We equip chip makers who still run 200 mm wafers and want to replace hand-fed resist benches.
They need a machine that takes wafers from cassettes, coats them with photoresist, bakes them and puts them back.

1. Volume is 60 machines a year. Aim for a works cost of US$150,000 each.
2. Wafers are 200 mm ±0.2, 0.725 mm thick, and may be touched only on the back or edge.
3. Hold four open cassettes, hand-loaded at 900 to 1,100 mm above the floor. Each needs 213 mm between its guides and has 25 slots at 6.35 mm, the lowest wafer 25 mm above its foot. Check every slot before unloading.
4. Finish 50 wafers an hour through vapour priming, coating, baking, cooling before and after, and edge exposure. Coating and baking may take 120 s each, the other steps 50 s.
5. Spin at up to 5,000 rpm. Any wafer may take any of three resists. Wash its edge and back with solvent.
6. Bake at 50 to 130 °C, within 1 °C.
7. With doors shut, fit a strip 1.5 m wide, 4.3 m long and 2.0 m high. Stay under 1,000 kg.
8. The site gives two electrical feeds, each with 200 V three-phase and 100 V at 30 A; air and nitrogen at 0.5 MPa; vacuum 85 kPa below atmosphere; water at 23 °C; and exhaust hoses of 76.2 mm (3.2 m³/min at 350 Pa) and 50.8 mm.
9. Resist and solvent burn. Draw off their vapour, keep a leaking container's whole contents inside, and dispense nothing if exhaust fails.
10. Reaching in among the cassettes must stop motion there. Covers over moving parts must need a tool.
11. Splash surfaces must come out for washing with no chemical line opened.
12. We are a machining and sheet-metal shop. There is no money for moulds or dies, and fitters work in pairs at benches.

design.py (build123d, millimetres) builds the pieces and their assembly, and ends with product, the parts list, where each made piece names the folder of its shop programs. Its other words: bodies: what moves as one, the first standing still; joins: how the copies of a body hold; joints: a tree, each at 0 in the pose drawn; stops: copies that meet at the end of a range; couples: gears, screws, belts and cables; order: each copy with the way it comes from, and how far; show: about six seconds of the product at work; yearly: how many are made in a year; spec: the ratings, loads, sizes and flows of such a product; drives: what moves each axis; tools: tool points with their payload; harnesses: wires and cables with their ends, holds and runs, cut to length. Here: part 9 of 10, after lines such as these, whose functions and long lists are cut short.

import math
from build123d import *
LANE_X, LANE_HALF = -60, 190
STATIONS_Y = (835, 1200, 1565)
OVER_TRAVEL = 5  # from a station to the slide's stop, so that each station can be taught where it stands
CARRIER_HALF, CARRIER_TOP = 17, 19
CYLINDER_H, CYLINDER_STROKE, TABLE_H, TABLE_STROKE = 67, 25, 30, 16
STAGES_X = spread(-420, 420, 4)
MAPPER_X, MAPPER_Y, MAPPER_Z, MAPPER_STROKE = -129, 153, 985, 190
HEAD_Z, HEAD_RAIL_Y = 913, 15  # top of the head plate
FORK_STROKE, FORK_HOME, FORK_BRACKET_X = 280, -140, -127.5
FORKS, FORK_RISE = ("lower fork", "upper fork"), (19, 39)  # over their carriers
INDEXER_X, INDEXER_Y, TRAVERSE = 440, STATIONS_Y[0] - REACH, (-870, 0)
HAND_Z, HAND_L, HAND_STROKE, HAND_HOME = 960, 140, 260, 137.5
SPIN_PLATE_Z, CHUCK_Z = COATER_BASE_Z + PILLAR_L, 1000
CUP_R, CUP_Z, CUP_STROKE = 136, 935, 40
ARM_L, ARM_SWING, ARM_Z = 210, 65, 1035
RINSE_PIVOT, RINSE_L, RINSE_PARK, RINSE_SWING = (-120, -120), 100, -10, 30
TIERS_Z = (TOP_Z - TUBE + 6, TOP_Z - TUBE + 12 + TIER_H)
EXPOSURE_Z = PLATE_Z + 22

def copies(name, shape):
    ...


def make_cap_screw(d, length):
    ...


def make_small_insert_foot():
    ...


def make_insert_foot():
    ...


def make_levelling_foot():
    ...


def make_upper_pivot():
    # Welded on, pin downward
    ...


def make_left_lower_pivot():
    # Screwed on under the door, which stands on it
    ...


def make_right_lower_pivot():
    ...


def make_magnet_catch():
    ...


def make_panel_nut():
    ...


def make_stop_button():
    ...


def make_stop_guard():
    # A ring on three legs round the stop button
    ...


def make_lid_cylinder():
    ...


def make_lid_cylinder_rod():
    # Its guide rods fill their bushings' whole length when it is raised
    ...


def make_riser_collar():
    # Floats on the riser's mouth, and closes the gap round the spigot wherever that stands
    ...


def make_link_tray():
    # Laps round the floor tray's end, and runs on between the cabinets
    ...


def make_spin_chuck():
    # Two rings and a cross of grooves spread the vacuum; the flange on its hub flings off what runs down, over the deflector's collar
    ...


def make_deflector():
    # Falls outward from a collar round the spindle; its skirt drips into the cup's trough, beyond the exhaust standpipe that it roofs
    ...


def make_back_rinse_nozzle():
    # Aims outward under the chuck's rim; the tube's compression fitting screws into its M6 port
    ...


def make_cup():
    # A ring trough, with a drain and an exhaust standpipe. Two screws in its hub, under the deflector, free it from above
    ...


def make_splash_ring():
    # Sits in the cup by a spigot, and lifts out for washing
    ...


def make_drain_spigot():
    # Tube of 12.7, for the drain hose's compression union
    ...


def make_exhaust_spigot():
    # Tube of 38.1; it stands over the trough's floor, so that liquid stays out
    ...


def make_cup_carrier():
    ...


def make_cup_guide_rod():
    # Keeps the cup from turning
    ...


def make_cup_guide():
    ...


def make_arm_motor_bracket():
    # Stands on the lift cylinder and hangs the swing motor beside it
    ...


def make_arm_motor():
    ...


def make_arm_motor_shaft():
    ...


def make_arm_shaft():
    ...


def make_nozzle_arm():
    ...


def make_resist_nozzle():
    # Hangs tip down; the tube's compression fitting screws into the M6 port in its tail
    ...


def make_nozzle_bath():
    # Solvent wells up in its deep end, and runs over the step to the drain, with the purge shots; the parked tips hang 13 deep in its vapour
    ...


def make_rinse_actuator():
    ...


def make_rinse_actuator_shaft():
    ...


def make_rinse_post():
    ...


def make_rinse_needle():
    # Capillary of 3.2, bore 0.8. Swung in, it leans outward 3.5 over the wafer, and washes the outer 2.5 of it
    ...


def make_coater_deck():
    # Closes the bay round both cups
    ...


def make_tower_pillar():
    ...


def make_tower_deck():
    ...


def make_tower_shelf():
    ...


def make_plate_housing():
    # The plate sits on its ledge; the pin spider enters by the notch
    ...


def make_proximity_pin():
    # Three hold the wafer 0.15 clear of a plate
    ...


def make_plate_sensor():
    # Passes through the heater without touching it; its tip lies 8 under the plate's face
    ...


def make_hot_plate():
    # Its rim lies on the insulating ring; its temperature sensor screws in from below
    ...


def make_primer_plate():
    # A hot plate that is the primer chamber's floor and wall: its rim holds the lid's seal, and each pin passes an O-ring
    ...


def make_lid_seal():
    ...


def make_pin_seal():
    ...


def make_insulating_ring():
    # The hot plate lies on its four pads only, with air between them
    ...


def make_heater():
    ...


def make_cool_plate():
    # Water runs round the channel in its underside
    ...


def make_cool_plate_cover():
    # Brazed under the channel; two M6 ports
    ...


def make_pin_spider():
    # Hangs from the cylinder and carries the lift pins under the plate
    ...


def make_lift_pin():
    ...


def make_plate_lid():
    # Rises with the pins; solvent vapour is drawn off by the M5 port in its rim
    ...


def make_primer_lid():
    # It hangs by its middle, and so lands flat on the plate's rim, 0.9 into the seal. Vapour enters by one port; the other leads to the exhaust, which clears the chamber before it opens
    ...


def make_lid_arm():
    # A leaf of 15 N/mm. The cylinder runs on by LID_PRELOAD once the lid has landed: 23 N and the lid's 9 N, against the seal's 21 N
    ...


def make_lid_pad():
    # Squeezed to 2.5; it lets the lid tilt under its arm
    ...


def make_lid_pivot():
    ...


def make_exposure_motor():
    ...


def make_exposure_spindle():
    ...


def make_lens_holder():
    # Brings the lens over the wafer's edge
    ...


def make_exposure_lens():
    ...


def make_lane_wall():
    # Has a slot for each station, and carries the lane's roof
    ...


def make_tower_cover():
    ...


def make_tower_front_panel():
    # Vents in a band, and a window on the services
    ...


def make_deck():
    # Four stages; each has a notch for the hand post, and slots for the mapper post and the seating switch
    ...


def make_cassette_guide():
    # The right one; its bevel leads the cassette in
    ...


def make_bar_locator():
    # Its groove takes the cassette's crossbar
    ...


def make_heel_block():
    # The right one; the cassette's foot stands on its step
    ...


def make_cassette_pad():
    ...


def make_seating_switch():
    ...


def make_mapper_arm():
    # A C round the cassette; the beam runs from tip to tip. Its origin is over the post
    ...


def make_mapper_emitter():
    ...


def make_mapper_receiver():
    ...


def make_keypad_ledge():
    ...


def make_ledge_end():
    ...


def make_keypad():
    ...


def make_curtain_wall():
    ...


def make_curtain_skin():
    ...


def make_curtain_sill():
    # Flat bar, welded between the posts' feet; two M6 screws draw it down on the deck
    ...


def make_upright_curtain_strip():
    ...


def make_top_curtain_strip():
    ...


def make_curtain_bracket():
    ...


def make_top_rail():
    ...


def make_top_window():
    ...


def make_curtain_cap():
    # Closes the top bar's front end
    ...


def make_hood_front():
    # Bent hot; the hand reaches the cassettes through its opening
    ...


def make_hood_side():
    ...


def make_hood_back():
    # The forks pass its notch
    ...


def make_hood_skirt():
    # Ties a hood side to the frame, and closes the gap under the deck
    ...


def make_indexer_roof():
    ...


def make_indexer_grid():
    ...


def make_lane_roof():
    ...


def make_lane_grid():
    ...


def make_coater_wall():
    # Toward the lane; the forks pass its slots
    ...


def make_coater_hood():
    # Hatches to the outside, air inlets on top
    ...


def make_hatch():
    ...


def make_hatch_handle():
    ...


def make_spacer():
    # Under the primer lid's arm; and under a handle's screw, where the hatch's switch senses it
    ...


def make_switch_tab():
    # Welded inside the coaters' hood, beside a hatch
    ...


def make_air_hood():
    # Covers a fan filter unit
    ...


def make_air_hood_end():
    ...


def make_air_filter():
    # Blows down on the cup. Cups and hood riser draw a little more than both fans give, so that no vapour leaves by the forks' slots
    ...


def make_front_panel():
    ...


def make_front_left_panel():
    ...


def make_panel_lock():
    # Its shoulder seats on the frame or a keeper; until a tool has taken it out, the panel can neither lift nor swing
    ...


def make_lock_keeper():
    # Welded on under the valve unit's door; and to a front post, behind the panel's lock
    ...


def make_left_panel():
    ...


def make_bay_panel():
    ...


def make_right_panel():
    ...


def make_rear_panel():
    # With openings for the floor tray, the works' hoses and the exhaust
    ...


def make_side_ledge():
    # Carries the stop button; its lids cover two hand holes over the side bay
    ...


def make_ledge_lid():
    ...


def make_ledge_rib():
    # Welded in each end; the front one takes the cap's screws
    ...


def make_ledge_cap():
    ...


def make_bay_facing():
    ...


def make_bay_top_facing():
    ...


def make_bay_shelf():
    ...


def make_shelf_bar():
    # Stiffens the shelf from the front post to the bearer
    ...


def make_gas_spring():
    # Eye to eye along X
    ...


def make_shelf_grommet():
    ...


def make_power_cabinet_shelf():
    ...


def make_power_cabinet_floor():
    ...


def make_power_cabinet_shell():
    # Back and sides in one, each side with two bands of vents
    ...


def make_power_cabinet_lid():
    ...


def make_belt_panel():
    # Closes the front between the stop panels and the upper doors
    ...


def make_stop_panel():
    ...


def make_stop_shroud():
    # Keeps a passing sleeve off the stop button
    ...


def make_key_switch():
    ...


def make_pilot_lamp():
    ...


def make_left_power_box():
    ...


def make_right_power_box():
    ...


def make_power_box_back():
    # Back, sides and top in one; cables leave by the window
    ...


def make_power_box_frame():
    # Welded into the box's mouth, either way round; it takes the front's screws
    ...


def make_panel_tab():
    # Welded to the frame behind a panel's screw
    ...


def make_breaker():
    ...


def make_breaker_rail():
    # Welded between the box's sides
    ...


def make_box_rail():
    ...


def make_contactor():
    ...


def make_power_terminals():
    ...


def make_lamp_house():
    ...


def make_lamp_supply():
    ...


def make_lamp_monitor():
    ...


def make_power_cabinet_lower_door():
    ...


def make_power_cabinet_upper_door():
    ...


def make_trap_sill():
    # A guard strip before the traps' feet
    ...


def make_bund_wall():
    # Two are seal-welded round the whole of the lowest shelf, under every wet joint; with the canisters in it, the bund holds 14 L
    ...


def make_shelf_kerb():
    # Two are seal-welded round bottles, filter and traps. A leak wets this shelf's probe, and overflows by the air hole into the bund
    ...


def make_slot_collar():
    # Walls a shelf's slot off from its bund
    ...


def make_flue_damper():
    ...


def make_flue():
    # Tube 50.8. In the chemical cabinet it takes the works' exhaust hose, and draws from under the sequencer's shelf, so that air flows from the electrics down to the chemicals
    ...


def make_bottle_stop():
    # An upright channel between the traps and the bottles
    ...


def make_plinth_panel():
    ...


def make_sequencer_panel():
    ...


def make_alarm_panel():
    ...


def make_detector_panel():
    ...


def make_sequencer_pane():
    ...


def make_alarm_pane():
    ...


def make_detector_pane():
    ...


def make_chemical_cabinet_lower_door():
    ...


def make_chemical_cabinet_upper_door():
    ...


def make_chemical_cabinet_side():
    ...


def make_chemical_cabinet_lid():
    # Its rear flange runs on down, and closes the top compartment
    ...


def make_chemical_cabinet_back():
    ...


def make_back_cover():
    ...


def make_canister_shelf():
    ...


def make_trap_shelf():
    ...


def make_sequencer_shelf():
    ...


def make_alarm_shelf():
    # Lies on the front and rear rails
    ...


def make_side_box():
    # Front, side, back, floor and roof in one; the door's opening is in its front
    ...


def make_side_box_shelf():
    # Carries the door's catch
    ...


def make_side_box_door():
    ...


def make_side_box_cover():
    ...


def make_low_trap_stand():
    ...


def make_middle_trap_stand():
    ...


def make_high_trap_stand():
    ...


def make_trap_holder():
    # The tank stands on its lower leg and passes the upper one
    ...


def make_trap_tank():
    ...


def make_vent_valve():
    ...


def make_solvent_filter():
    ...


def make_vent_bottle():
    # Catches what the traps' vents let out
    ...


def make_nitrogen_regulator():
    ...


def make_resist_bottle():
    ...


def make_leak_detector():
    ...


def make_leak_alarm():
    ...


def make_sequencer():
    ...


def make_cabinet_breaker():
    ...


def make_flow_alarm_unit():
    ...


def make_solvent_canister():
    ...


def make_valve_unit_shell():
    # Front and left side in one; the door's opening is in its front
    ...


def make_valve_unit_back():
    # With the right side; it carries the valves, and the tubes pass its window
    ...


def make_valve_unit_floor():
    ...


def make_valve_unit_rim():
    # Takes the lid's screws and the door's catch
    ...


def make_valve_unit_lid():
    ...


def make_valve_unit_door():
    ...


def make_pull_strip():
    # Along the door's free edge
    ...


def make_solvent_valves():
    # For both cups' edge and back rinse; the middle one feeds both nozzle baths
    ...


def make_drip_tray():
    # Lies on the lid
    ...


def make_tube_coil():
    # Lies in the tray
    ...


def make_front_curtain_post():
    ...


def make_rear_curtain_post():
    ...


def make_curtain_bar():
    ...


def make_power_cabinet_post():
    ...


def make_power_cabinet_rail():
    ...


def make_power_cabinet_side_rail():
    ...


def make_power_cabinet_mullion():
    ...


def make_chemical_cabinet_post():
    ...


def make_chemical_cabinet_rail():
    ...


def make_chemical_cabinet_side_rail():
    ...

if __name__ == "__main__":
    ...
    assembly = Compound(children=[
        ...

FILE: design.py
        *copies("Cup guide", make_cup_guide()),  # Cup guide
        *copies("Cup guide rod", make_cup_guide_rod()),  # Cup guide rod
        *copies("Cup", make_cup()),  # Cup
        *copies("Drain spigot", make_drain_spigot()),  # Drain spigot
        *copies("Exhaust spigot", make_exhaust_spigot()),  # Exhaust spigot
        *copies("Cup carrier", make_cup_carrier()),  # Cup carrier
        *copies("Riser collar", make_riser_collar()),  # Riser collar
        *copies("Deflector", make_deflector()),  # Deflector
        *copies("Back rinse nozzle", make_back_rinse_nozzle()),  # Back rinse nozzle
        *copies("Cap screw M3x16", make_cap_screw(3, 16)),  # Cap screw M3x16
        *copies("Spin chuck", make_spin_chuck()),  # Spin chuck
        *copies("Splash ring", make_splash_ring()),  # Splash ring
        *copies("Arm motor bracket", make_arm_motor_bracket()),  # Arm motor bracket
        *copies("Arm motor", make_arm_motor()),  # Arm motor
        *copies("Arm motor shaft", make_arm_motor_shaft()),  # Arm motor shaft
        *copies("Arm shaft", make_arm_shaft()),  # Arm shaft
        *copies("Coater deck", make_coater_deck()),  # Coater deck
        *copies("Nozzle bath", make_nozzle_bath()),  # Nozzle bath
        *copies("Rinse actuator", make_rinse_actuator()),  # Rinse actuator
        *copies("Rinse actuator shaft", make_rinse_actuator_shaft()),  # Rinse actuator shaft
        *copies("Rinse post", make_rinse_post()),  # Rinse post
        *copies("Rinse needle", make_rinse_needle()),  # Rinse needle
        *copies("Nozzle arm", make_nozzle_arm()),  # Nozzle arm
        *copies("Resist nozzle", make_resist_nozzle()),  # Resist nozzle
        *copies("Power cabinet post", make_power_cabinet_post()),  # Power cabinet post
        *copies("Power cabinet side rail", make_power_cabinet_side_rail()),  # Power cabinet side rail
        *copies("Power cabinet rail", make_power_cabinet_rail()),  # Power cabinet rail
        *copies("Power cabinet mullion", make_power_cabinet_mullion()),  # Power cabinet mullion
        *copies("Small insert foot", make_small_insert_foot()),  # Small insert foot
        *copies("Power cabinet floor", make_power_cabinet_floor()),  # Power cabinet floor
        *copies("Power cabinet shelf", make_power_cabinet_shelf()),  # Power cabinet shelf
        *copies("Power cabinet shell", make_power_cabinet_shell()),  # Power cabinet shell
        *copies("Power cabinet lid", make_power_cabinet_lid()),  # Power cabinet lid
        *copies("Shelf grommet", make_shelf_grommet()),  # Shelf grommet
        *copies("Panel tab", make_panel_tab()),  # Panel tab
        *copies("Stop panel", make_stop_panel()),  # Stop panel
        *copies("Stop shroud", make_stop_shroud()),  # Stop shroud
        *copies("Stop button", make_stop_button()),  # Stop button
        *copies("Panel nut", make_panel_nut()),  # Panel nut
        *copies("Key switch", make_key_switch()),  # Key switch
        *copies("Lamp house", make_lamp_house()),  # Lamp house
        *copies("Lamp supply", make_lamp_supply()),  # Lamp supply
        *copies("Lamp monitor", make_lamp_monitor()),  # Lamp monitor

        *copies("Belt panel", make_belt_panel()),  # Belt panel
        *copies("Power box back", make_power_box_back()),  # Power box back
        *copies("Breaker rail", make_breaker_rail()),  # Breaker rail
        *copies("Power box frame", make_power_box_frame()),  # Power box frame
        *copies("Box rail", make_box_rail()),  # Box rail
        *copies("Power terminals", make_power_terminals()),  # Power terminals
        *copies("Contactor", make_contactor()),  # Contactor
        *copies("Breaker", make_breaker()),  # Breaker
        *copies("Left power box", make_left_power_box()),  # Left power box
        *copies("Pilot lamp", make_pilot_lamp()),  # Pilot lamp
        *copies("Magnet catch", make_magnet_catch()),  # Magnet catch
        *copies("Upper pivot", make_upper_pivot()),  # Upper pivot
        *copies("Power cabinet lower door", make_power_cabinet_lower_door()),  # Power cabinet lower door
        *copies("Left lower pivot", make_left_lower_pivot()),  # Left lower pivot
        *copies("Right power box", make_right_power_box()),  # Right power box
        *copies("Right lower pivot", make_right_lower_pivot()),  # Right lower pivot
        *copies("Power cabinet upper door", make_power_cabinet_upper_door()),  # Power cabinet upper door
        *copies("Link tray", make_link_tray()),  # Link tray
        *copies("Chemical cabinet post", make_chemical_cabinet_post()),  # Chemical cabinet post
        *copies("Chemical cabinet rail", make_chemical_cabinet_rail()),  # Chemical cabinet rail
        *copies("Chemical cabinet side rail", make_chemical_cabinet_side_rail()),  # Chemical cabinet side rail
        *copies("Insert foot", make_insert_foot()),  # Insert foot
        *copies("Canister shelf", make_canister_shelf()),  # Canister shelf
        *copies("Trap shelf", make_trap_shelf()),  # Trap shelf
        *copies("Sequencer shelf", make_sequencer_shelf()),  # Sequencer shelf
        *copies("Alarm shelf", make_alarm_shelf()),  # Alarm shelf
        *copies("Bund wall", make_bund_wall()),  # Bund wall
        *copies("Shelf kerb", make_shelf_kerb()),  # Shelf kerb
        *copies("Slot collar", make_slot_collar()),  # Slot collar
        *copies("Flue damper", make_flue_damper()),  # Flue damper
        *copies("Chemical cabinet side", make_chemical_cabinet_side()),  # Chemical cabinet side
        *copies("Side box", make_side_box()),  # Side box
        *copies("Side box shelf", make_side_box_shelf()),  # Side box shelf
        *copies("Chemical cabinet lid", make_chemical_cabinet_lid()),  # Chemical cabinet lid
        *copies("Flue", make_flue()),  # Flue
        *copies("Bottle stop", make_bottle_stop()),  # Bottle stop
        *copies("Flow alarm unit", make_flow_alarm_unit()),  # Flow alarm unit
        *copies("Cabinet breaker", make_cabinet_breaker()),  # Cabinet breaker
        *copies("Sequencer", make_sequencer()),  # Sequencer
        *copies("Leak alarm", make_leak_alarm()),  # Leak alarm
        *copies("Leak detector", make_leak_detector()),  # Leak detector
        *copies("Solvent filter", make_solvent_filter()),  # Solvent filter
        *copies("Nitrogen regulator", make_nitrogen_regulator()),  # Nitrogen regulator
        *copies("Vent bottle", make_vent_bottle()),  # Vent bottle
        *copies("Low trap stand", make_low_trap_stand()),  # Low trap stand
        *copies("Trap holder", make_trap_holder()),  # Trap holder
        *copies("Trap tank", make_trap_tank()),  # Trap tank
        *copies("Vent valve", make_vent_valve()),  # Vent valve
        *copies("Middle trap stand", make_middle_trap_stand()),  # Middle trap stand
        *copies("High trap stand", make_high_trap_stand()),  # High trap stand
        *copies("Trap sill", make_trap_sill()),  # Trap sill
        *copies("Resist bottle", make_resist_bottle()),  # Resist bottle
        *copies("Solvent canister", make_solvent_canister()),  # Solvent canister
        *copies("Chemical cabinet back", make_chemical_cabinet_back()),  # Chemical cabinet back
        *copies("Back cover", make_back_cover()),  # Back cover
        *copies("Chemical cabinet lower door", make_chemical_cabinet_lower_door()),  # Chemical cabinet lower door
        *copies("Chemical cabinet upper door", make_chemical_cabinet_upper_door()),  # Chemical cabinet upper door
        *copies("Side box door", make_side_box_door()),  # Side box door
        *copies("Side box cover", make_side_box_cover()),  # Side box cover
        *copies("Valve unit shell", make_valve_unit_shell()),  # Valve unit shell
        *copies("Valve unit back", make_valve_unit_back()),  # Valve unit back
        *copies("Valve unit floor", make_valve_unit_floor()),  # Valve unit floor
        *copies("Valve unit rim", make_valve_unit_rim()),  # Valve unit rim
        *copies("Levelling foot", make_levelling_foot()),  # Levelling foot
        *copies("Solvent valves", make_solvent_valves()),  # Solvent valves
        *copies("Valve unit door", make_valve_unit_door()),  # Valve unit door
        *copies("Pull strip", make_pull_strip()),  # Pull strip
        *copies("Valve unit lid", make_valve_unit_lid()),  # Valve unit lid
        *copies("Drip tray", make_drip_tray()),  # Drip tray
        *copies("Tube coil", make_tube_coil()),  # Tube coil
        *copies("Tower front panel", make_tower_front_panel()),  # Tower front panel
        *copies("Tower deck", make_tower_deck()),  # Tower deck
        *copies("Exposure motor", make_exposure_motor()),  # Exposure motor
        *copies("Exposure spindle", make_exposure_spindle()),  # Exposure spindle
        *copies("Lens holder", make_lens_holder()),  # Lens holder
        *copies("Exposure lens", make_exposure_lens()),  # Exposure lens
        *copies("Pin spider", make_pin_spider()),  # Pin spider
        *copies("Lift pin", make_lift_pin()),  # Lift pin
        *copies("Plate housing", make_plate_housing()),  # Plate housing
        *copies("Cool plate", make_cool_plate()),  # Cool plate
        *copies("Cool plate cover", make_cool_plate_cover()),  # Cool plate cover
        *copies("Tower pillar", make_tower_pillar()),  # Tower pillar
        *copies("Tower shelf", make_tower_shelf()),  # Tower shelf
        *copies("Insulating ring", make_insulating_ring()),  # Insulating ring
        *copies("Primer plate", make_primer_plate()),  # Primer plate
        *copies("Lid seal", make_lid_seal()),  # Lid seal
        *copies("Pin seal", make_pin_seal()),  # Pin seal
        *copies("Heater", make_heater()),  # Heater
        *copies("Primer lid", make_primer_lid()),  # Primer lid
        *copies("Lid cylinder", make_lid_cylinder()),  # Lid cylinder
        *copies("Lid cylinder rod", make_lid_cylinder_rod()),  # Lid cylinder rod
        *copies("Proximity pin", make_proximity_pin()),  # Proximity pin
        *copies("Plate sensor", make_plate_sensor()),  # Plate sensor
        *copies("Lid pad", make_lid_pad()),  # Lid pad
        *copies("Lid arm", make_lid_arm()),  # Lid arm
        *copies("Lid pivot", make_lid_pivot()),  # Lid pivot
        *copies("Hot plate", make_hot_plate()),  # Hot plate
        *copies("Plate lid", make_plate_lid()),  # Plate lid
        *copies("Lane wall", make_lane_wall()),  # Lane wall
        *copies("Tower cover", make_tower_cover()),  # Tower cover
        *copies("Deck", make_deck()),  # Deck
        *copies("Cassette guide", make_cassette_guide()),  # Cassette guide
        *copies("Bar locator", make_bar_locator()),  # Bar locator
        *copies("Heel block", make_heel_block()),  # Heel block
        *copies("Cassette pad", make_cassette_pad()),  # Cassette pad
        *copies("Seating switch", make_seating_switch()),  # Seating switch
        *copies("Mapper arm", make_mapper_arm()),  # Mapper arm
        *copies("Mapper emitter", make_mapper_emitter()),  # Mapper emitter
        *copies("Cap screw M2x8", make_cap_screw(2, 8)),  # Cap screw M2x8
        *copies("Mapper receiver", make_mapper_receiver()),  # Mapper receiver
        *copies("Keypad ledge", make_keypad_ledge()),  # Keypad ledge
        *copies("Ledge end", make_ledge_end()),  # Ledge end
        *copies("Keypad", make_keypad()),  # Keypad
        *copies("Coater hood", make_coater_hood()),  # Coater hood
        *copies("Coater wall", make_coater_wall()),  # Coater wall
        *copies("Hatch", make_hatch()),  # Hatch
        *copies("Hatch handle", make_hatch_handle()),  # Hatch handle
        *copies("Spacer", make_spacer()),  # Spacer
        *copies("Switch tab", make_switch_tab()),  # Switch tab
        *copies("Air filter", make_air_filter()),  # Air filter
        *copies("Air hood", make_air_hood()),  # Air hood
        *copies("Air hood end", make_air_hood_end()),  # Air hood end
        *copies("Hood front", make_hood_front()),  # Hood front
        *copies("Hood side", make_hood_side()),  # Hood side
        *copies("Hood back", make_hood_back()),  # Hood back
        *copies("Indexer roof", make_indexer_roof()),  # Indexer roof
        *copies("Indexer grid", make_indexer_grid()),  # Indexer grid
        *copies("Hood skirt", make_hood_skirt()),  # Hood skirt
        *copies("Lane roof", make_lane_roof()),  # Lane roof
        *copies("Lane grid", make_lane_grid()),  # Lane grid
        *copies("Front curtain post", make_front_curtain_post()),  # Front curtain post
        *copies("Curtain bar", make_curtain_bar()),  # Curtain bar
        *copies("Rear curtain post", make_rear_curtain_post()),  # Rear curtain post
        *copies("Curtain sill", make_curtain_sill()),  # Curtain sill
        *copies("Curtain cap", make_curtain_cap()),  # Curtain cap
        *copies("Curtain skin", make_curtain_skin()),  # Curtain skin
        *copies("Curtain wall", make_curtain_wall()),  # Curtain wall
        *copies("Upright curtain strip", make_upright_curtain_strip()),  # Upright curtain strip
        *copies("Top curtain strip", make_top_curtain_strip()),  # Top curtain strip
        *copies("Curtain bracket", make_curtain_bracket()),  # Curtain bracket
        *copies("Top rail", make_top_rail()),  # Top rail
        *copies("Top window", make_top_window()),  # Top window
        *copies("Rear panel", make_rear_panel()),  # Rear panel
        *copies("Front left panel", make_front_left_panel()),  # Front left panel
        *copies("Panel lock", make_panel_lock()),  # Panel lock
        *copies("Lock keeper", make_lock_keeper()),  # Lock keeper
        *copies("Front panel", make_front_panel()),  # Front panel
        *copies("Left panel", make_left_panel()),  # Left panel
        *copies("Bay panel", make_bay_panel()),  # Bay panel
        *copies("Right panel", make_right_panel()),  # Right panel
        *copies("Bay facing", make_bay_facing()),  # Bay facing
        *copies("Bay top facing", make_bay_top_facing()),  # Bay top facing
        *copies("Gas spring", make_gas_spring()),  # Gas spring
        *copies("Bay shelf", make_bay_shelf()),  # Bay shelf
        *copies("Shelf bar", make_shelf_bar()),  # Shelf bar
        *copies("Side ledge", make_side_ledge()),  # Side ledge
        *copies("Ledge rib", make_ledge_rib()),  # Ledge rib
        *copies("Stop guard", make_stop_guard()),  # Stop guard
        *copies("Ledge cap", make_ledge_cap()),  # Ledge cap
        *copies("Ledge lid", make_ledge_lid()),  # Ledge lid
        *copies("Plinth panel", make_plinth_panel()),  # Plinth panel
        *copies("Sequencer panel", make_sequencer_panel()),  # Sequencer panel
        *copies("Sequencer pane", make_sequencer_pane()),  # Sequencer pane
        *copies("Alarm panel", make_alarm_panel()),  # Alarm panel
        *copies("Alarm pane", make_alarm_pane()),  # Alarm pane
        *copies("Detector panel", make_detector_panel()),  # Detector panel
        *copies("Detector pane", make_detector_pane()),  # Detector pane
    ])

UPPER_FORK_Z = HEAD_Z + CARRIER_TOP + FORK_RISE[1] + 2  # its ledge, with the lift down
SHOW = [
    # Cassette 2 is mapped, the indexer goes to cassette 3, the main robot to coater 1; the cups drop.
    {"move": {"mapper 2": MAPPER_STROKE, "indexer traverse": STAGES_X[2] - INDEXER_X, "indexer lift": 120, "main travel": STATIONS_Y[0] - STATIONS_Y[2],
              "main turn": -90, "main lift": CHUCK_Z + 8 - UPPER_FORK_Z, "cup 1": -CUP_STROKE, "cup 2": -CUP_STROKE, "nozzle lift 2": CYLINDER_STROKE}, "seconds": 1.3},
    # Hand and fork reach in, while coater 2 takes its resist and its rinse needle swings in.
    {"move": {"mapper 2": 0, "mapper 4": MAPPER_STROKE / 2, "hand reach": HAND_STROKE - OVER_TRAVEL, "upper fork": FORK_STROKE - OVER_TRAVEL, "nozzle swing 2": ARM_SWING, "edge rinse 2": RINSE_SWING, "spindle 2": 360}, "seconds": 1},
    # Both draw back; coater 2 raises its cup and spins off, and its edge is rinsed.
    {"move": {"mapper 4": MAPPER_STROKE, "hand reach": 0, "upper fork": 0, "nozzle swing 2": 0, "cup 2": 0, "spindle 2": 1800}, "seconds": 1},
    # The indexer comes to the lane; the main robot turns to a hot plate, which opens.
    {"move": {"mapper 4": 0, "indexer traverse": LANE_X - INDEXER_X, "indexer lift": 10, "main travel": STATIONS_Y[1] - STATIONS_Y[2], "main turn": 90,
              "main lift": TIERS_Z[1] + EXPOSURE_Z + 4 - UPPER_FORK_Z, "bake pins 1": CYLINDER_STROKE, "cup 1": 0, "nozzle lift 2": 0, "spindle 2": 3600}, "seconds": 1.3},
    # The fork lays its wafer over the pins; the plates centre, and the edge exposure turns.
    {"move": {"upper fork": FORK_STROKE - OVER_TRAVEL, "left centring": TABLE_STROKE, "right centring": TABLE_STROKE, "exposure head": TABLE_STROKE, "exposure turn": 45, "cup 2": -CUP_STROKE, "spindle 1": 720}, "seconds": 0.8},
    {"move": {"upper fork": 0, "left centring": 0, "right centring": 0, "handover pins": CYLINDER_STROKE, "exposure turn": 90, "edge rinse 2": 0, "spindle 1": 1800}, "seconds": 0.8},
]

product = {
    "name": "Resist coater track for 200 mm wafers",
    "yearly": 60,
